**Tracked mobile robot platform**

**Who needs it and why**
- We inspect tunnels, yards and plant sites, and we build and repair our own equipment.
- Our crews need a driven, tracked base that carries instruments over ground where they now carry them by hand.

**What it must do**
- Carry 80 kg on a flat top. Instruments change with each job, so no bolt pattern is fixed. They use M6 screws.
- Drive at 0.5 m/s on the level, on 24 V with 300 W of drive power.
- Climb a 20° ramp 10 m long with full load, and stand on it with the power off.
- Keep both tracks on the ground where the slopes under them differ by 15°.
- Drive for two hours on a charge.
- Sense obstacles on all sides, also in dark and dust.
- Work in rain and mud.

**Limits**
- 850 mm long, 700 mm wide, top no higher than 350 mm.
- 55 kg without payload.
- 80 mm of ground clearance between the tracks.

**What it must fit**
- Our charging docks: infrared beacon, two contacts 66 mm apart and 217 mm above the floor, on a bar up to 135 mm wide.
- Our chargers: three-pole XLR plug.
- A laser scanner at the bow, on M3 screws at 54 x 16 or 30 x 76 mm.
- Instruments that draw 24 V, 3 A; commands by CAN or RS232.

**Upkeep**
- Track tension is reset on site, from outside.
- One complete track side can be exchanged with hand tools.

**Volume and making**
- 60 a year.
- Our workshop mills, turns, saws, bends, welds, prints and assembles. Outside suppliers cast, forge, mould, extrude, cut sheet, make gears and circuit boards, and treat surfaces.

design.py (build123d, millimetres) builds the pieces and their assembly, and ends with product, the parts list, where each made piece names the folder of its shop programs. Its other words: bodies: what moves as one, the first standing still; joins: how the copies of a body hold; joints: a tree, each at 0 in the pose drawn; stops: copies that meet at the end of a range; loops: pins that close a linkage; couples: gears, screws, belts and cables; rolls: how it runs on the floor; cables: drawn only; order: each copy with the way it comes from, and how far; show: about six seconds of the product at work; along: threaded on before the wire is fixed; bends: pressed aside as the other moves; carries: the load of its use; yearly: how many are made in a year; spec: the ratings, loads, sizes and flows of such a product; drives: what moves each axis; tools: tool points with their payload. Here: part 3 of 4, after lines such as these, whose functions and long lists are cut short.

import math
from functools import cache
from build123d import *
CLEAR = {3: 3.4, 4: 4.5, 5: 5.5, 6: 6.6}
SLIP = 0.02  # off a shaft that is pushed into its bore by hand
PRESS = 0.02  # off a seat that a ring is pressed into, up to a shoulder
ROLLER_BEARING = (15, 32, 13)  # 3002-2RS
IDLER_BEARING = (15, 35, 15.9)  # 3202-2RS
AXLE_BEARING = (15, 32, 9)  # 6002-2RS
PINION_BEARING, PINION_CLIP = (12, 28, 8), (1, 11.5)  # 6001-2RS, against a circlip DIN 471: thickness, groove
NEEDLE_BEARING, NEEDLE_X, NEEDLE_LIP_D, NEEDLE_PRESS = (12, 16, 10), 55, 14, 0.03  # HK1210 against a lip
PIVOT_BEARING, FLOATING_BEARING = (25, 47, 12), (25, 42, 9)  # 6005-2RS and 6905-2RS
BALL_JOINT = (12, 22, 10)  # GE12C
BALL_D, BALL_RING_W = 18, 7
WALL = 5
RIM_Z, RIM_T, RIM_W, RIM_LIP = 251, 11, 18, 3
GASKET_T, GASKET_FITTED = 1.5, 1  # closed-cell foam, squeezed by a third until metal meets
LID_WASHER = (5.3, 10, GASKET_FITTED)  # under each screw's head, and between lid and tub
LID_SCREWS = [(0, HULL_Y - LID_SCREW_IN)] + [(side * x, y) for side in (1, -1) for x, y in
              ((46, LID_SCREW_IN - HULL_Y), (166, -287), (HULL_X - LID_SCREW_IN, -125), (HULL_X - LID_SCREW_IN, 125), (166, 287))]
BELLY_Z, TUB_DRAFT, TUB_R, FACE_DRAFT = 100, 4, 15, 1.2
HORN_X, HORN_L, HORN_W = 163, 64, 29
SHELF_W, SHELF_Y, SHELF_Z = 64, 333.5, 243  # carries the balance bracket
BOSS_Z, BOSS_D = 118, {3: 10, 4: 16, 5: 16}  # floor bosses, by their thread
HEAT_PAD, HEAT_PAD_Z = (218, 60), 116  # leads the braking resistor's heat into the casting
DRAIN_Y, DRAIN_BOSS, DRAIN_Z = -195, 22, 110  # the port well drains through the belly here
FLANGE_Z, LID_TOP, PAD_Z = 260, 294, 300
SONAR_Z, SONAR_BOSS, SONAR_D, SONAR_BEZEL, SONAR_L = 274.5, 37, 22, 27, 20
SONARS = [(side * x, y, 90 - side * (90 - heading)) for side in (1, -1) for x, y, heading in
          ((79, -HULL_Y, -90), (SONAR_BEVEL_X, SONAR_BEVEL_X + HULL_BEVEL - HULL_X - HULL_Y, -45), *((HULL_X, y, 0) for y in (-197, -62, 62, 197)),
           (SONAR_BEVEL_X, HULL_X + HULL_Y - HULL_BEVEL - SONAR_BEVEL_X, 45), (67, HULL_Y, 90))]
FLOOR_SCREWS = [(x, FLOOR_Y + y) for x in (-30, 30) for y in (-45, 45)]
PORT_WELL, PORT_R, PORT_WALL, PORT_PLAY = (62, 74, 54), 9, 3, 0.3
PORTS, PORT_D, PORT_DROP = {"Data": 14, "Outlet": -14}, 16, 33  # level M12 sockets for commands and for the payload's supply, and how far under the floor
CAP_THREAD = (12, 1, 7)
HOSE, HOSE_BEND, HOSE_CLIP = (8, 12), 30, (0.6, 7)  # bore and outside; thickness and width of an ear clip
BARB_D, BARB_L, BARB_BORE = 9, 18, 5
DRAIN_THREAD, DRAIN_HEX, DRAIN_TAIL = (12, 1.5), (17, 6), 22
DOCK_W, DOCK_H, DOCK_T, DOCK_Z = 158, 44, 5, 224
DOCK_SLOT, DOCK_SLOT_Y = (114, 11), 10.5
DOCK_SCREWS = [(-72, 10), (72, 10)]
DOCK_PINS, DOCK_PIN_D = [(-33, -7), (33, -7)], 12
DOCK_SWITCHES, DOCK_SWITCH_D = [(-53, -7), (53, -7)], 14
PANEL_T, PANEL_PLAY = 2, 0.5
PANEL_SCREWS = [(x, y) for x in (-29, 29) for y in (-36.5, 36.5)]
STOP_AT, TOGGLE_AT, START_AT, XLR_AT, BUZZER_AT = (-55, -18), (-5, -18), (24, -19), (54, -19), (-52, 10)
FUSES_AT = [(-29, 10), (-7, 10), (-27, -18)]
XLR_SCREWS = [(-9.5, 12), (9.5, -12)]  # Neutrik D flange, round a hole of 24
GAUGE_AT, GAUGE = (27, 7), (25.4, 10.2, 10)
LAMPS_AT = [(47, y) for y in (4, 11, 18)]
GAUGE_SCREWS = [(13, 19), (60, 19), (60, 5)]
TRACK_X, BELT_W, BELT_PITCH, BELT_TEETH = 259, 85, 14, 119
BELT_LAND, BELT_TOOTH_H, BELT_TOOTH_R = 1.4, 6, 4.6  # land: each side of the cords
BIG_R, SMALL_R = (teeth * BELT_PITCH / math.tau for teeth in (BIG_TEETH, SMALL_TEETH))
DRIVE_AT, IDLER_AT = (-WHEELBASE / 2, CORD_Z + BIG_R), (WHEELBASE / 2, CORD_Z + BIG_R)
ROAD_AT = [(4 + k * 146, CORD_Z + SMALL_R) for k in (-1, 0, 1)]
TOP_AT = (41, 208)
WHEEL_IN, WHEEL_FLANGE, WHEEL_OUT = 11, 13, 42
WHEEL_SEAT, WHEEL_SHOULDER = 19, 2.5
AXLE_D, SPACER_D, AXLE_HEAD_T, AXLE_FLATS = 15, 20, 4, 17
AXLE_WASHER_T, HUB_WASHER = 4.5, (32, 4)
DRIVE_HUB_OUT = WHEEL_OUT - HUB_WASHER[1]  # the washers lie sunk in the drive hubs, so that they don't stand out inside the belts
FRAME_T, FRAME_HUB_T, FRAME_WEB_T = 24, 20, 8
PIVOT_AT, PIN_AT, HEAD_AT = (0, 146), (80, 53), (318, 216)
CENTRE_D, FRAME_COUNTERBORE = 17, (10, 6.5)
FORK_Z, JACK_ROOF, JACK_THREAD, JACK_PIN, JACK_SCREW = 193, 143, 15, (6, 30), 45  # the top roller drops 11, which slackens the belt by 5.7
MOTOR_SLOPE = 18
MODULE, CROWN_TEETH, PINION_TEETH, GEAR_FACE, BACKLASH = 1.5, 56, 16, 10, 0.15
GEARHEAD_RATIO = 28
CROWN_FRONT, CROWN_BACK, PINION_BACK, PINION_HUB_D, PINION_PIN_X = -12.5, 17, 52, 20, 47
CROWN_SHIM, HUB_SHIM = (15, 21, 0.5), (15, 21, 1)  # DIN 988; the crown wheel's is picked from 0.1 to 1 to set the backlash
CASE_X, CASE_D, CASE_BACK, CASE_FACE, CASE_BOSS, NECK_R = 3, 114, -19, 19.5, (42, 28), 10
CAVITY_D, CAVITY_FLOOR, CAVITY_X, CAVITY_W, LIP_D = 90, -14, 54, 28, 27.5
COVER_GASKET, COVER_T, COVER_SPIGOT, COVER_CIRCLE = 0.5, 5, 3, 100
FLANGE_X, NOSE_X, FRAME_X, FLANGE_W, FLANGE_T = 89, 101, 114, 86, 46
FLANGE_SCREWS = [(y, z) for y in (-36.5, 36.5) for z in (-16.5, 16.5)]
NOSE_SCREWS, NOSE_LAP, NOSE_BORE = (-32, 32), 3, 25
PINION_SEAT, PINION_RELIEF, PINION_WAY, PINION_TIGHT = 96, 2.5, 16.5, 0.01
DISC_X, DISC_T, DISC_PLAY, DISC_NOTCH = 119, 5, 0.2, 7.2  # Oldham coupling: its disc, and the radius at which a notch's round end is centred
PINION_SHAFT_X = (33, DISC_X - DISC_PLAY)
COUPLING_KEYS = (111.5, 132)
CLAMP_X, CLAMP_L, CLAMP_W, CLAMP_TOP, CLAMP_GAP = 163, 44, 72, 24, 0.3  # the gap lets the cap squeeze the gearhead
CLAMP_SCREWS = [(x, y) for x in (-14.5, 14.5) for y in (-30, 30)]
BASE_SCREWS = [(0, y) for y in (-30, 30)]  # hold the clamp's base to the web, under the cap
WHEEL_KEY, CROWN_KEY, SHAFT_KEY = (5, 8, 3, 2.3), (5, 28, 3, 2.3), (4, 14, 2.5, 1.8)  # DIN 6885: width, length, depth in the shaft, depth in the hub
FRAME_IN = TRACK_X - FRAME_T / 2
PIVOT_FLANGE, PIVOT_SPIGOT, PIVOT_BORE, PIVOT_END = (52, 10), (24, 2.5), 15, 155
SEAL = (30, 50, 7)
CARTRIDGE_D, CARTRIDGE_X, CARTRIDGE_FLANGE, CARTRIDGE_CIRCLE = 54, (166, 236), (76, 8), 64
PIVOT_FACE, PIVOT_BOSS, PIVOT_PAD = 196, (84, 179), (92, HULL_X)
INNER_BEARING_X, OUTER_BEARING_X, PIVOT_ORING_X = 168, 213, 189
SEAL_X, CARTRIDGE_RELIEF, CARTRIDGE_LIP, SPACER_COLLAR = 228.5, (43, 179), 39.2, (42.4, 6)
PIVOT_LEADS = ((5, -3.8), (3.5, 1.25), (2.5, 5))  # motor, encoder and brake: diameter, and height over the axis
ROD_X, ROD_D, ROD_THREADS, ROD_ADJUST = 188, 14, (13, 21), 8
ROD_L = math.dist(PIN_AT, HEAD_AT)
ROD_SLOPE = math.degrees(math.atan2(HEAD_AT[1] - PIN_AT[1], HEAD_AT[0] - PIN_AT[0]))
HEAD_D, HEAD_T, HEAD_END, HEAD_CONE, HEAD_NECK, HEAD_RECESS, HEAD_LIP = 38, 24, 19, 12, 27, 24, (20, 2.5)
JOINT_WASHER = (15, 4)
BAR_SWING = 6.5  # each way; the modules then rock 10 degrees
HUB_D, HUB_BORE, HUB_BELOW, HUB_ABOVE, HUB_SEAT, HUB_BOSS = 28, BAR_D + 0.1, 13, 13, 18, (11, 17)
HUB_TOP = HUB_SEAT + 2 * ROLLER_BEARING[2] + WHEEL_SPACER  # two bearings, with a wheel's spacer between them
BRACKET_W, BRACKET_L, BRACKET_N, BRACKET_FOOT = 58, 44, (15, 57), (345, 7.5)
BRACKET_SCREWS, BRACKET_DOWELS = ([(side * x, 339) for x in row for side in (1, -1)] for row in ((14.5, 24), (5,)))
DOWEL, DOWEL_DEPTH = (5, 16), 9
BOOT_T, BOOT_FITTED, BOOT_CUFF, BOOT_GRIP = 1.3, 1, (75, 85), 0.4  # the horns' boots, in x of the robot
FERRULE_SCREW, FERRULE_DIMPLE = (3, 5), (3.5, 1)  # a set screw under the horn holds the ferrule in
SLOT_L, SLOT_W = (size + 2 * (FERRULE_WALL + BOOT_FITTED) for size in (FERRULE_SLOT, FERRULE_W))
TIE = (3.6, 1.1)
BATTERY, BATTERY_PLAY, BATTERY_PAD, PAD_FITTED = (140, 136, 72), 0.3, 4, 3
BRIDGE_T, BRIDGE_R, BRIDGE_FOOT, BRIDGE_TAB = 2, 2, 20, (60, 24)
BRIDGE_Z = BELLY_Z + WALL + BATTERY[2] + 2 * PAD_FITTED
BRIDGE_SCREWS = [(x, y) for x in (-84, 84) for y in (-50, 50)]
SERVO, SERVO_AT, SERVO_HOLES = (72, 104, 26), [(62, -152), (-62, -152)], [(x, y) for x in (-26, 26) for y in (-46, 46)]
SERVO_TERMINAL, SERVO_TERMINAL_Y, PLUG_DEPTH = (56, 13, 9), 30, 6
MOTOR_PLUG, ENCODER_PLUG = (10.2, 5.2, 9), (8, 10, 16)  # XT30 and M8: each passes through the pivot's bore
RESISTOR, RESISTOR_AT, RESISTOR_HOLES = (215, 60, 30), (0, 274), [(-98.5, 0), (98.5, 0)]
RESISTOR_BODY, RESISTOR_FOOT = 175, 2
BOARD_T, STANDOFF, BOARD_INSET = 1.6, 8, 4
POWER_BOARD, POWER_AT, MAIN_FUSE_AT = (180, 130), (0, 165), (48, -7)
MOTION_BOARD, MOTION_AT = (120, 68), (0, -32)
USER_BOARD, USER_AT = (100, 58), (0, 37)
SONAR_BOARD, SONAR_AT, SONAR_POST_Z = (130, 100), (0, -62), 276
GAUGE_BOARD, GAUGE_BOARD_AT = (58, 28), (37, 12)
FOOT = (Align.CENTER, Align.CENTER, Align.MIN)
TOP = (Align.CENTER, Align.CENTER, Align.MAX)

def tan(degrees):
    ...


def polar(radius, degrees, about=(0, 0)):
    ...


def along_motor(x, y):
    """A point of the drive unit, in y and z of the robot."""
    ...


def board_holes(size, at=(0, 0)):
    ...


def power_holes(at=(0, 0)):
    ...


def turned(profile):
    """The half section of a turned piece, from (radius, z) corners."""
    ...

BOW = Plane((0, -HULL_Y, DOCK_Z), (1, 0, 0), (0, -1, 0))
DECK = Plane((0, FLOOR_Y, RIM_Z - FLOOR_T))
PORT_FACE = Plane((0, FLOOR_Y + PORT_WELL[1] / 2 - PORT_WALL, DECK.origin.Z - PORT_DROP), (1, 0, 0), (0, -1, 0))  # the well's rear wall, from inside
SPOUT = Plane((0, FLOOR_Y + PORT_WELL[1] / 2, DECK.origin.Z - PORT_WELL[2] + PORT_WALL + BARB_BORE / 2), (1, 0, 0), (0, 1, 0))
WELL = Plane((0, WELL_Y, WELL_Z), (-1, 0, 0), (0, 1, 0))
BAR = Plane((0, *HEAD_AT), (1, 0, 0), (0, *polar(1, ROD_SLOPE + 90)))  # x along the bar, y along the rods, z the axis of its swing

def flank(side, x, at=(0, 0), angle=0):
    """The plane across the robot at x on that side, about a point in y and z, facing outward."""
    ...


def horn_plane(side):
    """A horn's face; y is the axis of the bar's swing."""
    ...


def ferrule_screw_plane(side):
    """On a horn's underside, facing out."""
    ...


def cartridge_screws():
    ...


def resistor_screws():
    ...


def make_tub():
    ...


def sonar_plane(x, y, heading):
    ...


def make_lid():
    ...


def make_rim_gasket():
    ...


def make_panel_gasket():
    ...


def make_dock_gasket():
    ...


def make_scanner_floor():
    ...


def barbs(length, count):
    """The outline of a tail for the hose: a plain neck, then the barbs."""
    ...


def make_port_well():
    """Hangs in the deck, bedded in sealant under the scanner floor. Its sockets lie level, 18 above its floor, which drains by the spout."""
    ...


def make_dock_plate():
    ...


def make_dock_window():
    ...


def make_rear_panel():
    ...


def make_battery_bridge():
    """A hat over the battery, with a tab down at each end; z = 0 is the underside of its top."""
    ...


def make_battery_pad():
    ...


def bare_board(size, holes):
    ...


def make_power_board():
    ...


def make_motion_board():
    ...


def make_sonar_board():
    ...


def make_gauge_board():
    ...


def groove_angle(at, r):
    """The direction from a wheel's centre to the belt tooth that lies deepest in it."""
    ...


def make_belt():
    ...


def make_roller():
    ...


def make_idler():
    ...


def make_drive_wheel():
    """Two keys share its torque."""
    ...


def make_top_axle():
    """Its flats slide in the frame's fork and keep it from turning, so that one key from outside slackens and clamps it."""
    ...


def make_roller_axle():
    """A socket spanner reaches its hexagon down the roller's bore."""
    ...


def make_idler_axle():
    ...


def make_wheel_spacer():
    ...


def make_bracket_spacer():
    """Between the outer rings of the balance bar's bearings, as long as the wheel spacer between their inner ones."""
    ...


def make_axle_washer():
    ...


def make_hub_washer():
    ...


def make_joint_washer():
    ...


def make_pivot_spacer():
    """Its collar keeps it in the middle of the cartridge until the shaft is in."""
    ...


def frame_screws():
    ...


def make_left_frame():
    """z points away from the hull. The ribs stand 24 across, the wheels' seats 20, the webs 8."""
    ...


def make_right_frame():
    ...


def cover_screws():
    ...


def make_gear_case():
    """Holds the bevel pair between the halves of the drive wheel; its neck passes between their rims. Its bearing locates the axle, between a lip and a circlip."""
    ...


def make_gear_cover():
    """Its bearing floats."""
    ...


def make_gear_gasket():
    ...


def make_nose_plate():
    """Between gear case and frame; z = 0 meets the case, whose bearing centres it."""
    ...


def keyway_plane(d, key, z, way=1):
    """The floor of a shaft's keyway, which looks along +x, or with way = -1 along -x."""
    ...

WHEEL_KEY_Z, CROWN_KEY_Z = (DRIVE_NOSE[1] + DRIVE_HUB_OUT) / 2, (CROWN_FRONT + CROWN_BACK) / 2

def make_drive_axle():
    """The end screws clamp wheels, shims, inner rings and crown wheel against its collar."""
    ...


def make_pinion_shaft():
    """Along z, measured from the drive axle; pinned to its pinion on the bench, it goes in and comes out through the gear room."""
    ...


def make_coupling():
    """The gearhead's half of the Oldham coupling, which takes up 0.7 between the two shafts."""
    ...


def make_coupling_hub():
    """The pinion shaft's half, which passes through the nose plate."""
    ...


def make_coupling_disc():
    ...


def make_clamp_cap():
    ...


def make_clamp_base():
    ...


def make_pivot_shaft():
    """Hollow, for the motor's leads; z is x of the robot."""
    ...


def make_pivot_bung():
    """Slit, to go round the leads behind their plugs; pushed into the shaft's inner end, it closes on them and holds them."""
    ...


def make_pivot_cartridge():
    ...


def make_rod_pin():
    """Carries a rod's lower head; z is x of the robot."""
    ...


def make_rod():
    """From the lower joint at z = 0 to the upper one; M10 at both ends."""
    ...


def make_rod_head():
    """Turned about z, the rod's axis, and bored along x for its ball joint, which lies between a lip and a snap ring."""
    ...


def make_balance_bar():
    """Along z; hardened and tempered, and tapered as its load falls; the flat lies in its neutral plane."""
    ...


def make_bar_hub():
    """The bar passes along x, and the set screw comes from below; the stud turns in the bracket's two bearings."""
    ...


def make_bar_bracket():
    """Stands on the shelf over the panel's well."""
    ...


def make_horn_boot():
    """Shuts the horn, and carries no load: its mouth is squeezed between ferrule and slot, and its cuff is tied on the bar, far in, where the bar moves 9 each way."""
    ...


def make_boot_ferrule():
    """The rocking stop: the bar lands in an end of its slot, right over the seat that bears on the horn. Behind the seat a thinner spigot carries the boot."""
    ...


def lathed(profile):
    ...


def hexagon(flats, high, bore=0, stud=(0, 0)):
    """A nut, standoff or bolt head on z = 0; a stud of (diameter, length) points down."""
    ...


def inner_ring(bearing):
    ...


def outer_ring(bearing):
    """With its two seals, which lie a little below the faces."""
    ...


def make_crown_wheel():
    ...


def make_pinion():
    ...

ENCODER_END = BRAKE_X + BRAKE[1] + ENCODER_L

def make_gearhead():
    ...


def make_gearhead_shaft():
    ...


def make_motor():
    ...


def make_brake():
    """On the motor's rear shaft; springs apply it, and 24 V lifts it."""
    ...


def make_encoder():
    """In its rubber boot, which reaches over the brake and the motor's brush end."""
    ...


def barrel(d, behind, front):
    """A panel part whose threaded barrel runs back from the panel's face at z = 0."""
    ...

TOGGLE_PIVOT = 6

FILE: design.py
def make_charge_insert():
    with BuildPart() as insert:
        Cylinder(10, 12, align=FOOT)
        with Locations(*[(*polar(4, angle), 3) for angle in (0, 180, 270)]):
            Cylinder(1.3, 9, align=FOOT, mode=Mode.SUBTRACT)
    return insert.part


def make_gauge():
    with BuildPart() as gauge:
        Box(*GAUGE, align=FOOT)
        with Locations((0, 0, GAUGE[2])):
            with GridLocations(2.54, 0, 10, 1):
                Box(1.6, 5, 0.6, mode=Mode.SUBTRACT)
    return gauge.part


def make_lamp():
    with BuildPart() as lamp:
        revolve(turned([(0, 0), (1.9, 0), (1.9, STANDOFF - 0.5), (1.5, STANDOFF - 0.5), (1.5, STANDOFF + 4), (0, STANDOFF + 4)]), Axis.Z)
        fillet(lamp.edges().filter_by(GeomType.CIRCLE).sort_by(Axis.Z)[-1], 1.2)
    return lamp.part


def make_battery():
    with BuildPart() as pack:
        Box(*BATTERY, align=FOOT)
        fillet(pack.edges(), 5)
    return pack.part


def motor_plug_plan(tight=0):
    with BuildSketch() as plan:
        Rectangle(MOTOR_PLUG[0] + tight, MOTOR_PLUG[1] + tight)
        chamfer(plan.vertices().group_by(Axis.X)[0], 1.5)
    return plan.sketch


def make_motor_plug():
    with BuildPart() as plug:
        extrude(Plane.XY.offset(-PLUG_DEPTH) * motor_plug_plan(PRESS), PLUG_DEPTH + MOTOR_PLUG[2])
    return plug.part


def make_encoder_plug():
    nose, body, length = ENCODER_PLUG
    return lathed([(0, -PLUG_DEPTH), (nose / 2, -PLUG_DEPTH), (nose / 2, 0), (body / 2, 0), (body / 2, length - 5), (3, length), (0, length)])


# Where each lead meets a servo drive's terminals
SERVO_SOCKETS = {"supply": (18, SERVO_TERMINAL_Y), "motor": (-4, SERVO_TERMINAL_Y), "encoder": (18, -SERVO_TERMINAL_Y), "enable": (0, -SERVO_TERMINAL_Y), "bus": (-18, -SERVO_TERMINAL_Y)}


def make_servo_drive():
    width, length, high = SERVO
    top = high + SERVO_TERMINAL[2]
    with BuildPart() as drive:
        Box(width, length, 3, align=FOOT)
        Box(width, length - 24, high, align=FOOT)
        with Locations((0, SERVO_TERMINAL_Y, high), (0, -SERVO_TERMINAL_Y, high)):
            Box(*SERVO_TERMINAL, align=FOOT)
        extrude(Pos(*SERVO_SOCKETS["motor"], top) * motor_plug_plan(), -PLUG_DEPTH, mode=Mode.SUBTRACT)
        with Locations((*SERVO_SOCKETS["encoder"], top)):
            Cylinder(ENCODER_PLUG[0] / 2, PLUG_DEPTH, align=TOP, mode=Mode.SUBTRACT)
        with Locations(*SERVO_HOLES):
            Cylinder(CLEAR[4] / 2, 3, align=FOOT, mode=Mode.SUBTRACT)
    return drive.part


def make_braking_resistor():
    length, width, high = RESISTOR
    with BuildPart() as resistor:
        with BuildSketch(Plane.YZ):
            Trapezoid(width, high, 75, align=(Align.CENTER, Align.MIN))
        extrude(amount=RESISTOR_BODY / 2, both=True)
        Box(length, width - 20, RESISTOR_FOOT, align=FOOT)
        with Locations(*RESISTOR_HOLES):
            Cylinder(CLEAR[5] / 2, RESISTOR_FOOT, align=FOOT, mode=Mode.SUBTRACT)
    return resistor.part


def deck_socket(contacts):
    """An M12 socket on z = 0, with its insert and that many contacts."""
    with BuildPart() as socket:
        add(barrel(PORT_D, 15, [(10, 0), (10, 3.6), (9.6, 4), (6, 4), (6, -5), (4.2, -5), (4.2, 3.5), (0, 3.5)]))
        with Locations((0, 0, 3.5)):
            with PolarLocations(2.6, contacts):
                Cylinder(0.5, 8, align=TOP, mode=Mode.SUBTRACT)
    return socket.part


def make_socket_cap():
    """z = 0 meets the socket's mouth."""
    d, _, length = CAP_THREAD
    return lathed([(4.5, -length), (d / 2, -length), (d / 2, 0), (7.5, 0), (7.5, 7), (6.5, 8), (0, 8), (0, 0), (4.5, 0)])


def make_drain_fitting():
    """Screwed into the belly's boss from inside, and set in thread sealant."""
    (d, _), (flats, high), bore = DRAIN_THREAD, DRAIN_HEX, 3
    with BuildPart() as fitting:
        add(hexagon(flats, high, stud=(d, DRAIN_Z - BELLY_Z)))
        revolve(Pos(0, 0, high) * turned([(0, 0), *barbs(DRAIN_TAIL, 4), (0, DRAIN_TAIL)]), Axis.Z)
        Cylinder(bore, 4 * DRAIN_TAIL, mode=Mode.SUBTRACT)
    return fitting.part


def make_drain_hose():
    with BuildPart() as hose:
        with BuildLine():
            FilletPolyline(SPOUT.origin, (0, DRAIN_Y, SPOUT.origin.Z), (0, DRAIN_Y, DRAIN_Z + DRAIN_HEX[1]), radius=HOSE_BEND)
        with BuildSketch(SPOUT):
            Circle(HOSE[1] / 2)
            Circle(HOSE[0] / 2, mode=Mode.SUBTRACT)
        sweep()
    return hose.part


def make_hose_clip():
    """As pinched shut, with its ear along -y."""
    (thick, width), r = HOSE_CLIP, HOSE[1] / 2 - 0.3
    with BuildPart() as clip:
        with BuildSketch():
            Circle(r + thick)
            with Locations((0, -r - 1.5)):
                Rectangle(5, 3)
            Circle(r, mode=Mode.SUBTRACT)
        extrude(amount=width)
    return clip.part


def make_user_board():
    with BuildPart() as board:
        add(bare_board(USER_BOARD, board_holes(USER_BOARD)))
        with Locations((0, 0, BOARD_T)):
            Box(20, 20, 1.6, align=FOOT)
            with GridLocations(17, USER_BOARD[1] - 10, 4, 2):
                Box(13, 6, 7, align=FOOT)
    return board.part


# ---------------------------------------------------------------- where each copy sits, and the order of assembly

places, bodies, joins, joints, couples, drives, loops, order, treads = {}, {"hull": []}, [], [], [], [], [], [], []
UP, DOWN = (0, 0, 1), (0, 0, -1)
MOTOR_WAY = Vector(0, *polar(1, MOTOR_SLOPE))
RATIO = GEARHEAD_RATIO * CROWN_TEETH / PINION_TEETH


def fit(piece, body, place, z=0):
    """Sets a copy of the piece at z on that plane or location, and gives its name."""
    places.setdefault(piece, []).append((place.location if isinstance(place, Plane) else place) * Pos(0, 0, z))
    bodies.setdefault(body, []).append(name := f"{piece}-{len(places[piece])}")
    return name


def put(copies, way=None, travel=40):
    step = {"put": [copies] if isinstance(copies, str) else list(copies)}
    return step if way is None else {**step, "from": [round(v, 6) for v in way], "travel": travel}


def put_by(copies, *moves):
    """Straight moves, from the place of the copies outward."""
    return {**put(copies), "path": [[round(v, 3) for v in move] for move in moves]}


def group(name, steps, way, travel):
    """Builds the steps aside, then puts them in as one."""
    return [{"group": name, "steps": steps}, put("@" + name, way, travel)]


def join(a, b, how):
    joins.append([a, b, how])


def shifted(plane, x, y, z=0):
    return plane.shift_origin(plane.from_local_coords((x, y, 0))).offset(z)


def turned_round(plane, z=0):
    return Plane(plane.offset(z).origin, plane.x_dir, -plane.z_dir)


def hinge(name, on, at, axis, **more):
    joints.append({"name": name, "type": "hinge", "on": on, "moves": name, "at": list(at), "axis": list(axis), **more})


def bearing_in(kind, seat, outer_body, inner_body, plane, z):
    """Pressed into its seat; with no seat named, its outer ring floats."""
    outer, inner = fit(kind + " outer ring", outer_body, plane, z), fit(kind + " inner ring", inner_body, plane, z)
    if seat:
        join(outer, seat, "press")
    return [outer, inner]


def key_in(piece, body, place, shaft, *keyway):
    join(key := fit(piece, body, place.location * keyway_plane(*keyway).location), shaft, "press")
    return key


def wheel_set(side, module, name, at, drive_wheel):
    """Two wheel halves, one each side of the frame, and then their fixed axle. The idler's are set into the slack belt ahead of their place, and pushed back.
    The top roller's axle drops into the fork with the inner half on it."""
    kind, bearing, r = ("Idler", IDLER_BEARING, BIG_R) if at == IDLER_AT else ("Roller", ROLLER_BEARING, SMALL_R)
    outward = flank(side, TRACK_X, at, groove_angle(at, r))
    grip, halves = WHEEL_SEAT + bearing[2], {}
    for half, plane in (("inner", turned_round(outward)), ("outer", outward)):
        body, way = f"{name} {half}", plane.z_dir
        wheel = fit(kind, body, plane)
        build = [put(wheel), put(bearing_in(kind + " bearing", wheel, body, module, plane, WHEEL_SEAT), way), put(fit(kind + " circlip", body, plane, grip), way),
                 put(fit("Wheel spacer", module, plane, FRAME_HUB_T / 2), -way)]
        halves[half] = [{"group": body, "steps": build}, put_by("@" + body, *[(0, -BELT_TOOTH_H, 0)] * (kind == "Idler"), way * 70)]
        hinge(body, module, plane.origin, (1, 0, 0))
        couples.append({"follows": body, "drive": module.replace("module", "drive"), "ratio": BIG_R / r, "between": [wheel, drive_wheel[half]], "belt": f"Belt-{1 if side > 0 else 2}"})
    axle = put(fit("Top axle" if at == TOP_AT else kind + " axle", module, flank(side, TRACK_X, at)), -outward.z_dir, 100)
    steps = [*group(name, [*halves["inner"], axle], UP, 60), *halves["outer"]] if at == TOP_AT else [*halves["inner"], *halves["outer"], axle]
    return steps + [put(fit("Axle washer", module, outward, grip), outward.z_dir), put(fit("Axle screw", module, outward, grip + AXLE_WASHER_T), outward.z_dir)]


def coupling_screw(piece, body, shaft, x, length):
    """Its tip bears on the key."""
    return put(fit(piece, body, Plane(shaft.offset(x).origin, MOTOR_WAY, shaft.x_dir), PINION_BEARING[0] / 2 - SHAFT_KEY[2] + SHAFT_KEY[0] + length), shaft.x_dir)


def gear_unit(module, drive, pinion_body, gear, shaft):
    """The bevel gear in its case; gear is the case's plane, shaft the pinion's."""
    case, across = fit("Gear case", module, gear), gear.z_dir
    needle, pinion = fit("Needle bearing", module, shaft, NEEDLE_X), fit("Pinion", pinion_body, Plane(shaft.origin, -across, MOTOR_WAY))
    spindle, rear = fit("Pinion shaft", pinion_body, shaft), bearing_in("Pinion bearing", case, module, pinion_body, shaft, PINION_SEAT)
    pin = fit("Pinion pin", pinion_body, shifted(gear, PINION_PIN_X, 0), -PINION_HUB_D / 2)
    axle, crown = fit("Drive axle", drive, gear), fit("Crown wheel", drive, gear)
    for a, b in ((needle, case), (rear[1], spindle), (pin, pinion), (pin, spindle)):
        join(a, b, "press")
    couples.append({"follows": pinion_body, "drive": drive, "ratio": -CROWN_TEETH / PINION_TEETH, "between": [pinion, crown]})
    on_axle = [put(axle), put(fit("Crown shim", drive, gear, CROWN_FRONT - CROWN_SHIM[2]), across, 60), put(key_in("Crown key", drive, gear, axle, AXLE_D, CROWN_KEY, CROWN_KEY_Z), MOTOR_WAY),
               put(crown, across, 60), put(bearing_in("Axle bearing", None, module, drive, gear, CROWN_BACK), across)]
    return [put(case), put(needle, MOTOR_WAY, 70), put(bearing_in("Axle bearing", case, module, drive, gear, -CROWN_BACK - AXLE_BEARING[2]), across, 60),
            put(fit("Roller circlip", module, gear, -CROWN_BACK), across, 60),
            {"group": pinion_body, "steps": [put(spindle), put(pinion, -MOTOR_WAY), put(pin, across)]}, put_by("@" + pinion_body, MOTOR_WAY * (CAVITY_X - 1 - PINION_SHAFT_X[1]), across * 50),
            put(fit("Pinion circlip", pinion_body, shaft, PINION_SEAT - PINION_CLIP[0]), MOTOR_WAY), put(rear, MOTOR_WAY),
            put(key_in("Shaft key", pinion_body, shaft, spindle, PINION_BEARING[0], SHAFT_KEY, COUPLING_KEYS[0]), across), put(fit("Coupling hub", pinion_body, shaft), MOTOR_WAY),
            coupling_screw("Hub screw", pinion_body, shaft, COUPLING_KEYS[0], 4), *group(drive + " axle", on_axle, across, 80),
            put(fit("Gear gasket", module, gear, CASE_FACE), across), put(fit("Gear cover", module, gear), across, 50),
            put([fit("Cover screw", module, shifted(gear, x, y, CASE_FACE + COVER_GASKET + COVER_T)) for x, y in cover_screws()], across)]


def link_rod(side, name, module):
    """A rod with its two heads; their balls belong to the pin and to the bar. Its length is set at the lock nut, and is drawn as set."""
    body, way = name + " rod", Vector(0, *polar(1, ROD_SLOPE))
    along = Plane((side * ROD_X, *PIN_AT), (side, 0, 0), way)
    steps = [put(fit("Rod", body, along)), put(fit("Rod nut", body, along, HEAD_NECK), -way)]
    for end, at, plane, holder in (("lower", PIN_AT, Plane(along.origin, (-side, 0, 0), -way), module), ("upper", HEAD_AT, along.offset(ROD_L), "balance bar")):
        head, ball = fit("Rod head", body, plane), flank(side, ROD_X, at)
        race = fit("Joint ring", body, ball)
        join(race, head, "press")
        steps += group(f"{body} {end} head", [put(head), put([race, fit("Joint ball", holder, ball)], plane.x_dir),
                                              put(fit("Snap ring", body, Plane(ball.origin, way, plane.x_dir), BALL_RING_W / 2), plane.x_dir)], plane.z_dir, 30)
    joints.append({"name": body, "type": "ball", "on": module, "moves": body, "at": list(along.origin), "axis": list(way), "range": {"tilt": [-4, 4], "lean": [-11, 11], "turn": [-4, 4]}})
    loops.append({"between": [body, "balance bar"], "type": "ball", "at": [side * ROD_X, *HEAD_AT]})
    return steps


def joint_fixing(body, plane):
    return [put(fit("Joint washer", body, plane, BALL_JOINT[2] / 2), plane.z_dir, 20), put(fit("End screw", body, plane, BALL_JOINT[2] / 2 + JOINT_WASHER[1]), plane.z_dir, 25)]


def track_module(side, name):
    module, drive, pinion = name + " module", name + " drive", name + " pinion"
    out, across = Vector(side, 0, 0), Vector(1, 0, 0)
    gear = Plane((TRACK_X * side, *DRIVE_AT), MOTOR_WAY, across)
    shaft = Plane(gear.origin, across, MOTOR_WAY)
    hinge(module, "hull", (side * TRACK_X, *PIVOT_AT), across, range=[-10, 10])
    hinge(drive, module, gear.origin, across)
    hinge(pinion, module, gear.origin, MOTOR_WAY)
    frame = fit("Left frame" if side > 0 else "Right frame", module, Plane.YZ.offset(side * TRACK_X))

    gearhead, output = fit("Gearhead", module, shaft), fit("Gearhead shaft", pinion, shaft)
    motor = [put([gearhead, output, *[fit(piece, module, shaft) for piece in ("Motor", "Brake", "Encoder")]]),
             put(key_in("Shaft key", pinion, shaft, output, PINION_BEARING[0], SHAFT_KEY, COUPLING_KEYS[1]), across),
             put(fit("Coupling", pinion, shaft), -MOTOR_WAY), coupling_screw("Coupling screw", pinion, shaft, COUPLING_KEYS[1], 8)]
    clamp = Plane((side * TRACK_X, *along_motor(CLAMP_X, 0)), MOTOR_WAY, out)
    base, cap = fit("Clamp base", module, turned_round(clamp)), fit("Clamp cap", module, clamp)
    join(cap, gearhead, "clamp")
    # 6 A rated and 15 A at the drive's limit, 30 N mm an ampere, and gears that pass 77%. The brake's 0.3 N m holds 29 N m here; full load on 20 degrees asks 16
    drives.append({"joint": drive, "by": [gearhead, output], "rated": 13.5, "peak": 34, "speed": round(6 * 6940 / RATIO), "brake": True})
    nose = Plane(shaft.offset(NOSE_X).origin, gear.y_dir, MOTOR_WAY)
    steps = [put(frame), put(base, -out), put([fit("Base screw", module, shifted(clamp, x, y, FRAME_WEB_T / 2)) for x, y in BASE_SCREWS], out),
             *group(name + " motor", motor, out, 60), put(cap, out), put([fit("Clamp screw", module, shifted(clamp, x, y, CLAMP_TOP - 5.5)) for x, y in CLAMP_SCREWS], out, 50),
             put(fit("Coupling disc", pinion, shaft, DISC_X + DISC_PLAY), -MOTOR_WAY),
             put(fit("Nose plate", module, nose), -MOTOR_WAY), put([fit("End screw", module, turned_round(shifted(nose, y, 0), 7)) for y in NOSE_SCREWS], -MOTOR_WAY),
             *group(name + " gear", gear_unit(module, drive, pinion, gear, shaft), -MOTOR_WAY, 50),
             *[put_by(fit("Flange screw", module, turned_round(shifted(nose, y, z), FLANGE_X - NOSE_X)), MOTOR_WAY * -27, nose.y_dir * math.copysign(30, z)) for y, z in FLANGE_SCREWS]]
    wheels, axle = {}, f"Drive axle-{len(places['Drive axle'])}"
    for half, plane in (("outer", Plane(gear.origin, MOTOR_WAY, out)), ("inner", Plane(gear.origin, MOTOR_WAY, -out))):
        shim, wheels[half] = fit("Hub shim", drive, plane, CROWN_BACK + AXLE_BEARING[2]), fit("Drive wheel", drive, plane)
        keys = [key_in("Wheel key", drive, plane, axle, AXLE_D, WHEEL_KEY, WHEEL_KEY_Z, way) for way in (1, -1)]
        steps += [put(shim, plane.z_dir), put(keys, plane.z_dir, 30), put(wheels[half], plane.z_dir, 50), put(fit("Hub washer", drive, plane, DRIVE_HUB_OUT), plane.z_dir),
                  put(fit("Axle screw", drive, plane, WHEEL_OUT), plane.z_dir)]
    seat = TOP_AT[1] - (AXLE_D - SLIP) / 2 - JACK_PIN[1]  # the screw lifts the top roller to tension the belt; drawn as set
    jack = [fit(piece, module, Plane((side * TRACK_X, TOP_AT[0], z), (0, 1, 0), DOWN)) for piece, z in (("Tension screw", seat - JACK_SCREW), ("Tension nut", JACK_ROOF))]
    steps += [{"group": name + " tensioner", "steps": [put(jack[0]), put(jack[1], UP)]}, put_by(f"@{name} tensioner", (0, 0, JACK_ROOF - seat - 1), out * 40),
              put(fit("Tension pin", module, Pos(side * TRACK_X, TOP_AT[0], seat)), UP, 70)]
    for label, at in (("top roller", TOP_AT), *((f"road wheel {k + 1}", at) for k, at in enumerate(ROAD_AT))):
        steps += wheel_set(side, module, f"{name} {label}", at, wheels)
    steps += [{"put": [fit("Belt", module, Plane.YZ.offset(side * TRACK_X))], "in_place": "wound"},  # with the idler out it lifts over all flanges
              *wheel_set(side, module, name + " idler", IDLER_AT, wheels),
              put(fit("Pivot shaft", module, flank(side, 0, PIVOT_AT)), -out), put(fit("Rod pin", module, flank(side, 0, PIN_AT)), -out, 50),
              put([fit("Flange screw", module, flank(side, FRAME_IN + FRAME_T - FRAME_COUNTERBORE[1], at)) for at in frame_screws()], out, 50),
              put(plug := fit("Pivot plug", module, flank(side, FRAME_IN + FRAME_T, PIVOT_AT), -5), out),
              *group(name + " rod", link_rod(side, name, module), -out, 30), *joint_fixing(module, turned_round(flank(side, ROD_X, PIN_AT)))]
    join(plug, frame, "press")
    treads.append([drive, wheels["outer"]])
    return steps


def pivot_cartridge(side, name):
    plane, module = flank(side, 0, PIVOT_AT), name + " module"
    out, cartridge = plane.z_dir, fit("Pivot cartridge", "hull", plane)
    seal = fit("Pivot seal", "hull", turned_round(plane, SEAL_X + SEAL[2]))
    join(seal, cartridge, "press")
    steps = [put(cartridge), put(bearing_in("Floating bearing", None, "hull", module, plane, INNER_BEARING_X), out, 80),
             put(fit("Pivot spacer", module, plane, INNER_BEARING_X + FLOATING_BEARING[2]), out, 70), put(bearing_in("Pivot bearing", cartridge, "hull", module, plane, OUTER_BEARING_X), out),
             put(fit("Pivot circlip", "hull", plane, OUTER_BEARING_X + PIVOT_BEARING[2]), out), put(seal, out), put(fit("Pivot O-ring", "hull", plane, PIVOT_ORING_X), -out)]
    return [*group(name + " cartridge", steps, out, 60), put([fit("Hull screw", "hull", shifted(plane, x, y, PIVOT_FACE + CARTRIDGE_FLANGE[1])) for x, y in cartridge_screws()], out, 50)]


def balance_bar(tub):
    body, up = "balance bar", BAR.z_dir
    bracket, hub = fit("Bar bracket", "hull", Location()), fit("Bar hub", body, BAR)
    dowels = [fit("Dowel", "hull", Pos(x, y, SHELF_Z - DOWEL_DEPTH)) for x, y in BRACKET_DOWELS]
    pivot = [put(bracket), put(bearing_in("Roller bearing", bracket, "hull", body, BAR, HUB_SEAT), up, 60),
             put([fit(piece, holder, BAR, HUB_SEAT + ROLLER_BEARING[2]) for piece, holder in (("Wheel spacer", body), ("Bracket spacer", "hull"))], up),
             put(bearing_in("Roller bearing", bracket, "hull", body, BAR, HUB_TOP - ROLLER_BEARING[2]), up), put(fit("Roller circlip", "hull", BAR, HUB_TOP), up), put(hub, -up, 60),
             put(fit("Axle washer", body, BAR, HUB_TOP), up), put(fit("Axle screw", body, BAR, HUB_TOP + AXLE_WASHER_T), up)]
    steps = [put(dowels, UP), {"group": "bar pivot", "steps": pivot}, put_by("@bar pivot", (0, 0, BRACKET_FOOT[1]), (0, -25, 0), (0, 0, 80))]
    for dowel in dowels:
        join(dowel, tub, "press")
    hinge(body, "hull", BAR.origin, up, range=[-BAR_SWING, BAR_SWING])
    steps += [put([fit("Hull screw", "hull", Pos(x, y, SHELF_Z + BRACKET_FOOT[1])) for x, y in BRACKET_SCREWS], UP),
              put(fit("Balance bar", body, Plane(BAR.origin, -up, BAR.x_dir)), (1, 0, 0), 420),
              put(fit("Bar screw", body, turned_round(BAR), HUB_BOSS[1]), -up, 70)]  # through the panel's opening
    for side in (1, -1):
        horn, under = horn_plane(side), ferrule_screw_plane(side)
        boot, ferrule, tie = fit("Horn boot", "hull", horn), fit("Boot ferrule", "hull", horn), fit("Boot tie", "hull", horn, (sum(BOOT_CUFF) - TIE[0]) / 2 - HORN_X)
        screw = fit("Ferrule screw", "hull", under, FERRULE_SCREW[1] - FERRULE_DIMPLE[1] - (HORN_W - SLOT_W) / 2)
        steps += [*group(f"stop {len(places['Horn boot'])}", [put(ferrule), put(boot, -horn.z_dir, 20)], horn.z_dir, 130), put(screw, under.z_dir), {"put": [tie], "in_place": "tied"}]
        for a, b, how in ((boot, tub, "press"), (ferrule, boot, "press"), (tie, boot, "tie")):
            join(a, b, how)
    return steps


def stuck_gasket(piece, face, tub):
    """Self-adhesive, in its rebate."""
    join(gasket := fit(piece, "hull", face, -GASKET_FITTED), tub, "glue")
    return put(gasket, face.z_dir)


def rear_panel(tub):
    """Buttons, switch and fuse holders come with their sealing washers; gauge, lamps and socket are bedded in clear sealant."""
    face, out = WELL.offset(PANEL_T), WELL.z_dir
    steps = [put(fit("Rear panel", "hull", WELL))]
    stop, start, toggle = (shifted(face, *at) for at in (STOP_AT, START_AT, TOGGLE_AT))
    lever = Plane(toggle.offset(TOGGLE_PIVOT).origin, toggle.x_dir, (0, *polar(1, -12)))
    for body, plane, travel in (("stop button", stop, 4), ("start button", start, 2)):
        joints.append({"name": body, "type": "slide", "on": "hull", "moves": body, "at": list(plane.origin), "axis": list(-out), "range": [0, travel]})
    hinge("main switch", "hull", lever.origin, (1, 0, 0), range=[0, 24])
    for copies, nut, plane in (([fit("Stop body", "hull", stop), fit("Stop head", "stop button", stop)], "Nut M16", stop),
                               ([fit("Start body", "hull", start), fit("Start button", "start button", start)], "Nut M19", start),
                               (fit("Buzzer", "hull", shifted(face, *BUZZER_AT)), "Nut M16", shifted(face, *BUZZER_AT)),
                               *((fit(piece, "hull", shifted(face, *at)), "Nut M12", shifted(face, *at)) for piece, at in zip(("Logic fuse holder", "Fuse holder", "Fuse holder"), FUSES_AT))):
        steps += [put(copies, out), put(fit(nut, "hull", turned_round(plane, -PANEL_T)), -out)]
    socket = shifted(face, *XLR_AT)
    steps += [put([fit("Toggle body", "hull", toggle), fit("Toggle lever", "main switch", lever)], -out, 50), put(fit("Nut M12", "hull", toggle), out),
              put(inlet := [fit("Charge socket", "hull", socket), fit("Charge insert", "hull", socket, -10)], out),
              put([fit("Inlet screw", "hull", shifted(socket, x, y, 2)) for x, y in XLR_SCREWS], out), put([fit("Nut M3", "hull", turned_round(shifted(socket, x, y), -PANEL_T)) for x, y in XLR_SCREWS], -out),
              put([fit("Gauge pillar", "hull", shifted(WELL, x, y, -STANDOFF)) for x, y in GAUGE_SCREWS], -out), put([fit("Gauge screw", "hull", shifted(face, *at)) for at in GAUGE_SCREWS], out)]
    board = fit("Gauge board", "hull", shifted(WELL, *GAUGE_BOARD_AT, -STANDOFF - BOARD_T))
    lights = [fit("Gauge", "hull", shifted(WELL, *GAUGE_AT, -STANDOFF)), *[fit("Lamp", "hull", shifted(WELL, *at, -STANDOFF)) for at in LAMPS_AT]]
    join(*inlet, "press")
    for light in lights:
        join(light, board, "solder")
    steps += [*group("gauge", [put(board), put(lights, out)], -out, 40), put([fit("Gauge screw", "hull", turned_round(shifted(WELL, *at), -STANDOFF - BOARD_T)) for at in GAUGE_SCREWS], -out)]
    return [stuck_gasket("Panel gasket", WELL, tub), *group("rear panel", steps, out, 70), put([fit("Panel screw", "hull", shifted(face, *at)) for at in PANEL_SCREWS], out)]


def bow_fittings(tub):
    out, plate = BOW.z_dir, fit("Dock plate", "hull", BOW)
    window, receiver = (fit(piece, "hull", shifted(BOW, 0, DOCK_SLOT_Y, 1)) for piece in ("Dock window", "Dock receiver"))
    for a, b in ((window, plate), (receiver, window)):
        join(a, b, "glue")
    steps = [put(plate), put(window, -out), put(receiver, -out), put([fit("Dock switch", "hull", shifted(BOW, *at)) for at in DOCK_SWITCHES], out),
             *[put([fit("Pin bush", "hull", shifted(BOW, *at)), fit("Charging pin", "hull", shifted(BOW, *at))], out) for at in DOCK_PINS]]
    return [stuck_gasket("Dock gasket", BOW, tub), *group("dock plate", steps, out, 40), put([fit("Dock screw", "hull", shifted(BOW, *at, DOCK_T)) for at in DOCK_SCREWS], out)]

def deck_ports(tub):
    """Plugs take the caps' places before the floor and the scanner go on; their leads come up through the floor's opening, or through its notch."""
    well, ahead, drain = fit("Port well", "hull", Location()), PORT_FACE.z_dir, Plane((0, DRAIN_Y, DRAIN_Z))
    steps = [put(fitting := fit("Drain fitting", "hull", drain), UP), put(well, UP, 70)]
    for name, x in PORTS.items():
        seat = shifted(PORT_FACE, x, 0)
        steps += [put_by(fit(name + " socket", "hull", seat), ahead * 25, (0, 0, 60)), put_by(fit("Socket nut", "hull", turned_round(seat, -PORT_WALL)), ahead * -60, (0, 0, 60)),
                  put_by(fit("Socket cap", "hull", seat, 4), ahead * 12, (0, 0, 60))]
    hose, clips = fit("Drain hose", "hull", Location()), [fit("Hose clip", "hull", tail, BARB_L / 3) for tail in (SPOUT, drain.offset(DRAIN_HEX[1]))]
    for a, b, how in ((well, tub, "glue"), (fitting, tub, "glue"), (hose, well, "press"), (hose, fitting, "press"), *((clip, hose, "clamp") for clip in clips)):
        join(a, b, how)
    return [*steps, {"group": "drain", "steps": [put(hose), put(clips[0], ahead, 20), put(clips[1], DOWN, 20)]}, {"put": ["@drain"], "in_place": "threaded"},
            put(fit("Scanner floor", "hull", DECK), UP),
            put([fit("Floor screw", "hull", Pos(x, y, RIM_Z)) for x, y in FLOOR_SCREWS], UP)]


def board_screws(holes, z):
    return put([fit("Board screw", "hull", Pos(x, y, z + BOARD_T)) for x, y in holes], UP)


DECK_BOARD_Z, POWER_Z, SERVO_TOP = BRIDGE_Z + BRIDGE_T + STANDOFF, BOSS_Z + STANDOFF, BOSS_Z + SERVO[2] + SERVO_TERMINAL[2]


def servo_socket(at, name, above=0):
    return at[0] + SERVO_SOCKETS[name][0], at[1] + SERVO_SOCKETS[name][1], SERVO_TOP + above


def equipment(tub):
    floor = BELLY_Z + WALL
    pads = [fit("Battery pad", "hull", Pos(0, 0, z)) for z in (floor, BRIDGE_Z - BATTERY_PAD)]
    bridge = fit("Battery bridge", "hull", Pos(0, 0, BRIDGE_Z))
    posts = [fit("Clinch standoff", "hull", Pos(x, y, BRIDGE_Z)) for x, y in board_holes(MOTION_BOARD, MOTION_AT) + board_holes(USER_BOARD, USER_AT)]
    servos = [fit("Servo drive", "hull", Pos(x, y, BOSS_Z)) for x, y in SERVO_AT]
    motor_plugs, encoder_plugs = ([fit(name.title() + " plug", "hull", Pos(servo_socket(at, name))) for at in SERVO_AT] for name in ("motor", "encoder"))
    for a, b, how in ((pads[0], tub, "glue"), (pads[1], bridge, "glue"), *((post, bridge, "press") for post in posts), *((*pair, "press") for pair in zip(motor_plugs, servos))):
        join(a, b, how)
    return [put(servos, UP, 160), put([fit("Drive screw", "hull", Pos(x + u, y + v, BOSS_Z + 3)) for x, y in SERVO_AT for u, v in SERVO_HOLES], UP),
            put(motor_plugs + encoder_plugs, UP),
            put([fit("Pillar", "hull", Pos(x, y, BOSS_Z)) for x, y in power_holes(POWER_AT)], UP),
            put(fit("Power board", "hull", Pos(*POWER_AT, POWER_Z)), UP, 160), board_screws(power_holes(POWER_AT), POWER_Z),
            put(pads[0], UP, 160), put(fit("Battery", "hull", Pos(0, 0, floor + PAD_FITTED)), UP, 160),
            *group("bridge", [put(bridge), put(posts, DOWN, 20), put(pads[1], DOWN, 80)], UP, 160),
            put([fit("Bridge screw", "hull", Pos(x, y, BOSS_Z + BRIDGE_T)) for x, y in BRIDGE_SCREWS], UP),
            put(fit("Motion board", "hull", Pos(*MOTION_AT, DECK_BOARD_Z)), UP, 80), board_screws(board_holes(MOTION_BOARD, MOTION_AT), DECK_BOARD_Z),
            put(fit("User board", "hull", Pos(*USER_AT, DECK_BOARD_Z)), UP, 80), board_screws(board_holes(USER_BOARD, USER_AT), DECK_BOARD_Z)]


def lid():
    cover = fit("Lid", "hull", Location())
    steps = [put(cover)]
    for head in SONARS:
        steps.append(put(sonar := fit("Sonar", "hull", sonar_plane(*head)), sonar_plane(*head).z_dir, 30))
        join(sonar, cover, "glue")
    hanging = Plane((*SONAR_AT, SONAR_POST_Z), (1, 0, 0), DOWN)
    steps += [put(fit("Sonar board", "hull", hanging), DOWN), put([fit("Sonar screw", "hull", shifted(hanging, x, y, BOARD_T)) for x, y in board_holes(SONAR_BOARD)], DOWN)]
    under, over = ([fit("Lid washer", "hull", Pos(x, y, z)) for x, y in LID_SCREWS] for z in (RIM_Z, FLANGE_Z))
    return [put(fit("Rim gasket", "hull", Pos(0, 0, RIM_Z)), UP), put(under, UP), *group("lid", steps, UP, 60), put(over, UP, 50),
            put([fit("Lid screw", "hull", Pos(x, y, FLANGE_Z + LID_WASHER[2])) for x, y in LID_SCREWS], UP, 60)]


def lay_out():
    tub = fit("Tub", "hull", Location())
    order.extend([put(tub), put(fit("Braking resistor", "hull", Pos(*RESISTOR_AT, HEAT_PAD_Z)), UP, 160),
                  put([fit("Bridge screw", "hull", Pos(x, y, HEAT_PAD_Z + RESISTOR_FOOT)) for x, y in resistor_screws()], UP), *balance_bar(tub)])
    for side, name in ((1, "left"), (-1, "right")):
        order.extend([*pivot_cartridge(side, name), *group(name + " module", track_module(side, name), (side, 0, 0), 130),
                      put(fit("Pivot nut", name + " module", turned_round(flank(side, INNER_BEARING_X, PIVOT_AT))), (-side, 0, 0), 25),
                      put(bung := fit("Pivot bung", name + " module", Plane((side * (PIVOT_END + 1), *PIVOT_AT), (0, side, 0), (side, 0, 0))), (-side, 0, 0), 20),
                      *joint_fixing("balance bar", flank(side, ROD_X, HEAD_AT))])
        join(bung, f"Pivot shaft-{len(places['Pivot shaft'])}", "press")
    order.extend([*rear_panel(tub), *bow_fittings(tub), *deck_ports(tub), *equipment(tub), *lid()])


lay_out()


def copies(piece, shape):
    return [place * shape for place in places[piece]]


# ---------------------------------------------------------------- harness

# The middle of each connector on its board
POWER_PLUGS = {"battery": (70, -6), "left drive": (-47, -14), "right drive": (-47, 4), "dock": (55, 22), "motion": (-58, 32), "resistor": (-24, -51),
               **{name: (x, 57) for name, x in (("thermostat", 66.25), ("stop", 51.25), ("buzzer", 41), ("logic fuse", 30), ("dock fuse", 19), ("charge fuse", 8), ("switch", -3),
                                                ("start", -13.25), ("charger", -27), ("gauge", -42))},
               **{name: (x, -58) for name, x in (("left brake", 54), ("left enable", 44), ("outlet", 32), ("right enable", -62), ("right brake", -72))}}
MOTION_PLUGS = {"power": (-34, 27), "sonar": (-2, 27), "user": (30, 27), "deck": (54, 4), "left drive": (40, -27), "right drive": (-40, -27),
                "receiver": (0, -27), "left switch": (19, -27), "right switch": (-19, -27)}
SONAR_PLUGS = [(side * 58, 35 - 10 * k) for side in (1, -1) for k in range(8)]
SONAR_BUS_PLUG, GAUGE_PLUG = (0, -43), (16, -1)


def cable(d, *corners, finish="black rubber", on_hull_from=0, body="hull"):
    """Straight runs between the corners, joined by bends of 3.3 diameters; the first points may ride on another body."""
    points = [Vector(corner) for corner in corners]
    ways = [(b - a).normalized() for a, b in zip(points, points[1:])]
    through = [(points[0], ways[0])]
    for corner, before, after in zip(points[1:], ways, ways[1:]):
        reach = 3.3 * d * tan(before.get_angle(after) / 2)
        through += [(corner - before * reach, before), (corner + after * reach, after)]
    through.append((points[-1], ways[-1]))
    return {"d": d, "finish": finish, "through": [[body if k < on_hull_from else "hull", [round(v, 2) for v in at], [round(v, 3) for v in way]] for k, (at, way) in enumerate(through)]}


def over(point, z):
    return point[0], point[1], z


def power_plug(name, pin=0):
    return POWER_AT[0] + POWER_PLUGS[name][0] + pin, POWER_AT[1] + POWER_PLUGS[name][1], POWER_Z + BOARD_T


def motion_plug(name):
    return MOTION_AT[0] + MOTION_PLUGS[name][0], MOTION_AT[1] + MOTION_PLUGS[name][1], DECK_BOARD_Z + BOARD_T


def drive_cables(side, name):
    at, leads = SERVO_AT[0 if side > 0 else 1], []
    supply, enable, bus = (servo_socket(at, lead) for lead in ("supply", "enable", "bus"))
    source, release, brake = (power_plug(f"{name} {lead}") for lead in ("drive", "enable", "brake"))
    ways = ((1, -15, 128, -1, 200, servo_socket(at, "motor", MOTOR_PLUG[2])), (1, -9, 138, -1, 190, servo_socket(at, "encoder", ENCODER_PLUG[2])), (-3.5, -11, 120, 1, 165, brake))
    for (d, lift), (aside, exit_at, lane, way, high, end) in zip(PIVOT_LEADS, ways):
        start, z = (side * (TRACK_X + aside), *along_motor(ENCODER_END, exit_at)), PIVOT_AT[1] + lift
        leads.append(cable(d, start, (start[0], PIVOT_AT[0], z), (side * lane, PIVOT_AT[0], z), (side * lane, way * 60, high), (side * lane, way * 85, high), over(end, high), end,
                           on_hull_from=4, body=name + " module"))
    return [*leads, cable(6, source, over(source, 176 + 6 * side), (side * 108, 105, 176 + 6 * side), (side * 108, -80, 180), over(supply, 180), supply),
            cable(3, release, over(release, 172), (side * 98, 90, 172), (side * 98, -140, 178), over(enable, 178), enable, finish="grey plastic"),
            cable(4, motion_plug(name + " drive"), over(motion_plug(name + " drive"), 215), over(bus, 215), bus, finish="grey plastic")]


def resistor_cables():
    """Its two cores leave one end, and its thermostat's lead the other."""
    leads, z, high = [], HEAT_PAD_Z + RESISTOR[2] / 2, 162
    for d, start, side, aside in ((3.5, power_plug("resistor", -2.5), -1, -12), (3.5, power_plug("resistor", 2.5), -1, 12), (3, power_plug("thermostat"), 1, -12)):
        end, lane = (side * RESISTOR_BODY / 2, RESISTOR_AT[1] + aside, z), side * (RESISTOR[0] / 2 + 8)
        leads.append(cable(d, start, over(start, high), (lane, end[1], high), (lane, end[1], z), end))
    return leads


def deck_cables():
    data, outlet = (PORT_FACE.from_local_coords((x, 0, -15)) for x in PORTS.values())
    commands, supply, back = motion_plug("deck"), power_plug("outlet"), Vector(0, 25, 0)
    return [cable(4, data, data + back, (commands[0], -110, 222), over(commands, 222), commands, finish="grey plastic"),
            cable(4, outlet, outlet + back, (100, -170, 208), (100, 60, 208), over(supply, 195), supply)]


def panel_cables():
    backs = [("stop", 4, STOP_AT, 26), ("buzzer", 3, BUZZER_AT, 18), ("logic fuse", 4, FUSES_AT[0], 18), ("charge fuse", 4, FUSES_AT[1], 18), ("dock fuse", 4, FUSES_AT[2], 18),
             ("switch", 4, (TOGGLE_AT[0], TOGGLE_AT[1] - 4.5), 26), ("start", 3, START_AT, 26), ("charger", 5, XLR_AT, 20),
             ("gauge", 4, (GAUGE_BOARD_AT[0] + GAUGE_PLUG[0], GAUGE_BOARD_AT[1] + GAUGE_PLUG[1]), STANDOFF + BOARD_T)]
    leads = []
    for name, d, at, behind in backs:
        start, end = WELL.from_local_coords((*at, -behind)), power_plug(name)
        leads.append(cable(d, start, start - Vector(0, 30, 0), (end[0], end[1] + 36, start.Z), over(end, start.Z), end))
    return leads


def dock_cables():
    """They pass either side of the port well."""
    leads, aside = [], PORT_WELL[0] / 2 + 12
    for (x, y), pin, finish in zip(DOCK_PINS, (-2, 2), ("black rubber", "red rubber")):
        start, end, lane = BOW.from_local_coords((x, y, -17)), power_plug("dock", 2 * pin), 92 + pin
        way = [(math.copysign(aside, x), start.Y + 30), (math.copysign(aside, x), -230), (lane, -170), (lane, end[1] - 50)]
        leads.append(cable(3, start, start + Vector(0, 6, 0), *[(*at, 226 + pin) for at in way], over(end, 190), end, finish=finish))
    straight, round_well = [(0, 110, 0)], [(0, 10, 0), (aside + 5, 10, -12), (aside + 5, 120, -12)]
    for name, at, behind, way in (("right switch", DOCK_SWITCHES[0], 18, straight), ("left switch", DOCK_SWITCHES[1], 18, straight), ("receiver", (0, DOCK_SLOT_Y), 11, round_well)):
        start, end = BOW.from_local_coords((*at, -behind)), motion_plug(name)
        leads.append(cable(3, start, *[start + Vector(step) for step in way], (end[0], end[1] - 60, 234), over(end, 234), end, finish="grey plastic"))
    return leads


def sonar_cables():
    leads, under = [], SONAR_POST_Z - BOARD_T
    for k, (head, (x, y)) in enumerate(zip(SONARS, SONAR_PLUGS)):
        plane, end, low = sonar_plane(*head), (SONAR_AT[0] + x, SONAR_AT[1] - y, under), 262 - 3 * (k % 2)
        lane = (math.copysign(86 + 6 * abs(k % 8 - 3.5), x), end[1], low)
        dip = over(tuple(plane.offset(-SONAR_L - 40).origin), low)
        leads.append(cable(2.5, plane.offset(-SONAR_L).origin, plane.offset(-SONAR_L - 12).origin, dip, lane, over(end, low), end, finish="grey plastic"))
    start, end = (SONAR_AT[0] + SONAR_BUS_PLUG[0], SONAR_AT[1] - SONAR_BUS_PLUG[1], under), motion_plug("sonar")
    return [*leads, cable(4, start, over(start, 252), (0, 70, 252), (0, 70, 220), over(end, 220), end, finish="grey plastic")]


def bus_cables():
    battery = [cable(4, *[(end[0] - 20, BATTERY[1] / 2 + run, 170) for run in (0, 25)], over(end, 170), end, finish=finish)
               for end, finish in ((power_plug("battery", -3.6), "red rubber"), (power_plug("battery", 3.6), "black rubber"))]
    user = (USER_AT[0] + 25.5, USER_AT[1] + USER_BOARD[1] / 2 - 5, DECK_BOARD_Z + BOARD_T + 7)
    return [*battery, *[cable(d, a, over(a, 224), over(b, 224), b, finish="grey plastic") for d, a, b in ((5, power_plug("motion"), motion_plug("power")), (4, motion_plug("user"), user))]]


# Rails
#   Battery  24 V (21 to 29.4), 40 A fuse: from the pack by two 4 mm2 cores and an XT60; charged at 4 A from the XLR socket or the dock pins, each by a panel fuse of 6.3 A and a diode
#   Logic    24 V, 1.2 A: by a panel fuse of 2 A and the main switch; feeds the stop button, the outlet's relay, buzzer and converter
#   Safe     24 V, 0.7 A: behind the stop button and the braking resistor's thermostat; feeds the drives' relay and its precharge, both drives' enable inputs and both brakes, so that
#            a welded relay still stops the robot, and a chopper that stays on is cut off from the pack. The motion board drives these switches' gates with 5 V
#   Drives   24 V, 2 x 6 A, 2 x 15 A peak: by an ideal diode, which keeps braking current out of the pack, and the 30 A relay, which closes once 22 ohms have charged the rail;
#            a 20 A fuse and an XT30 each. The controller reads the rail, and won't start if it stays up
#   Braking  18 A peak: a chopper, fed by the drives' rail, is on from 32.3 V down to 30.9; by a 15 A fuse, an XT30 and 2 x 2.5 mm2 the resistor's 1.8 ohms then take 530 to 580 W.
#            Both drives return 520 W at their limit, and 150 W down 20 degrees with full load; the resistor bears 300 W on the tub's floor
#   Outlet   24 V, 4 A: by a 5 A fuse and a relay that follows the main switch, to the capped M12 socket in the port well, for scanner and payload
#   5 V      2 A: converter on the power board; feeds the motion, sonar, user and gauge boards, which make their own 3.3 V
# Loads and inputs
#   Each motor, 6 A, 15 A peak: its servo drive, by 2 x 1 mm2 through the hollow pivot and an XT30; its encoder, 5 V, and the thermistor by which the drive holds the winding's heat:
#   a screened lead beside it and an M8 plug; its brake, 24 V 0.25 A, applied by springs: power board, a third lead and a two-pole plug
#   Servo drives, sonar board and user board: CAN from the motion board; the user board also has RS232. Commands come by CAN or RS232 through the port well's data socket
#   16 ultrasonic heads, 5 V 15 mA: sonar board, a three-core lead each; dock receiver and both dock switches: motion board
#   Stop button, start button, main switch, buzzer, gauge and lamps: power board, a lead each. There is no fan.
cables = [*bus_cables(), *drive_cables(1, "left"), *drive_cables(-1, "right"), *resistor_cables(), *deck_cables(), *panel_cables(), *dock_cables(), *sonar_cables()]


if __name__ == "__main__":
    assembly = Compound(children=[
        *copies("Tub", make_tub()),  # Tub
        *copies("Lid", make_lid()),  # Lid
        *copies("Rim gasket", make_rim_gasket()),  # Rim gasket
        *copies("Panel gasket", make_panel_gasket()),  # Panel gasket
        *copies("Dock gasket", make_dock_gasket()),  # Dock gasket
        *copies("Scanner floor", make_scanner_floor()),  # Scanner floor
        *copies("Port well", make_port_well()),  # Port well
        *copies("Dock plate", make_dock_plate()),  # Dock plate
        *copies("Dock window", make_dock_window()),  # Dock window
        *copies("Rear panel", make_rear_panel()),  # Rear panel
        *copies("Battery bridge", make_battery_bridge()),  # Battery bridge
        *copies("Battery pad", make_battery_pad()),  # Battery pad
        *copies("Power board", make_power_board()),  # Power board
        *copies("Motion board", make_motion_board()),  # Motion board
        *copies("Sonar board", make_sonar_board()),  # Sonar board
        *copies("Gauge board", make_gauge_board()),  # Gauge board
        *copies("Left frame", make_left_frame()),  # Left frame
        *copies("Right frame", make_right_frame()),  # Right frame
        *copies("Nose plate", make_nose_plate()),  # Nose plate
        *copies("Gear case", make_gear_case()),  # Gear case
        *copies("Gear cover", make_gear_cover()),  # Gear cover
        *copies("Gear gasket", make_gear_gasket()),  # Gear gasket
        *copies("Drive axle", make_drive_axle()),  # Drive axle
        *copies("Pinion shaft", make_pinion_shaft()),  # Pinion shaft
        *copies("Coupling", make_coupling()),  # Coupling
        *copies("Coupling hub", make_coupling_hub()),  # Coupling hub
        *copies("Coupling disc", make_coupling_disc()),  # Coupling disc
        *copies("Clamp cap", make_clamp_cap()),  # Clamp cap
        *copies("Clamp base", make_clamp_base()),  # Clamp base
        *copies("Drive wheel", make_drive_wheel()),  # Drive wheel
        *copies("Idler", make_idler()),  # Idler
        *copies("Roller", make_roller()),  # Roller
        *copies("Roller axle", make_roller_axle()),  # Roller axle
        *copies("Top axle", make_top_axle()),  # Top axle
        *copies("Idler axle", make_idler_axle()),  # Idler axle
        *copies("Wheel spacer", make_wheel_spacer()),  # Wheel spacer
        *copies("Bracket spacer", make_bracket_spacer()),  # Bracket spacer
        *copies("Axle washer", make_axle_washer()),  # Axle washer
        *copies("Hub washer", make_hub_washer()),  # Hub washer
        *copies("Joint washer", make_joint_washer()),  # Joint washer
        *copies("Pivot spacer", make_pivot_spacer()),  # Pivot spacer
        *copies("Pivot shaft", make_pivot_shaft()),  # Pivot shaft
        *copies("Pivot bung", make_pivot_bung()),  # Pivot bung
        *copies("Pivot cartridge", make_pivot_cartridge()),  # Pivot cartridge
        *copies("Rod pin", make_rod_pin()),  # Rod pin
        *copies("Rod", make_rod()),  # Rod
        *copies("Rod head", make_rod_head()),  # Rod head
        *copies("Balance bar", make_balance_bar()),  # Balance bar
        *copies("Bar hub", make_bar_hub()),  # Bar hub
        *copies("Bar bracket", make_bar_bracket()),  # Bar bracket
        *copies("Horn boot", make_horn_boot()),  # Horn boot
        *copies("Boot ferrule", make_boot_ferrule()),  # Boot ferrule
        *copies("Belt", make_belt()),  # Belt
        *copies("Gearhead", make_gearhead()),  # Gearhead
        *copies("Gearhead shaft", make_gearhead_shaft()),  # Gearhead shaft
        *copies("Motor", make_motor()),  # Motor
        *copies("Brake", make_brake()),  # Brake
        *copies("Encoder", make_encoder()),  # Encoder
        *copies("Crown wheel", make_crown_wheel()),  # Crown wheel
        *copies("Pinion", make_pinion()),  # Pinion
        *copies("Roller bearing outer ring", outer_ring(ROLLER_BEARING)),  # Roller bearing outer ring
        *copies("Roller bearing inner ring", inner_ring(ROLLER_BEARING)),  # Roller bearing inner ring
        *copies("Idler bearing outer ring", outer_ring(IDLER_BEARING)),  # Idler bearing outer ring
        *copies("Idler bearing inner ring", inner_ring(IDLER_BEARING)),  # Idler bearing inner ring
        *copies("Axle bearing outer ring", outer_ring(AXLE_BEARING)),  # Axle bearing outer ring
        *copies("Axle bearing inner ring", inner_ring(AXLE_BEARING)),  # Axle bearing inner ring
        *copies("Pinion bearing outer ring", outer_ring(PINION_BEARING)),  # Pinion bearing outer ring
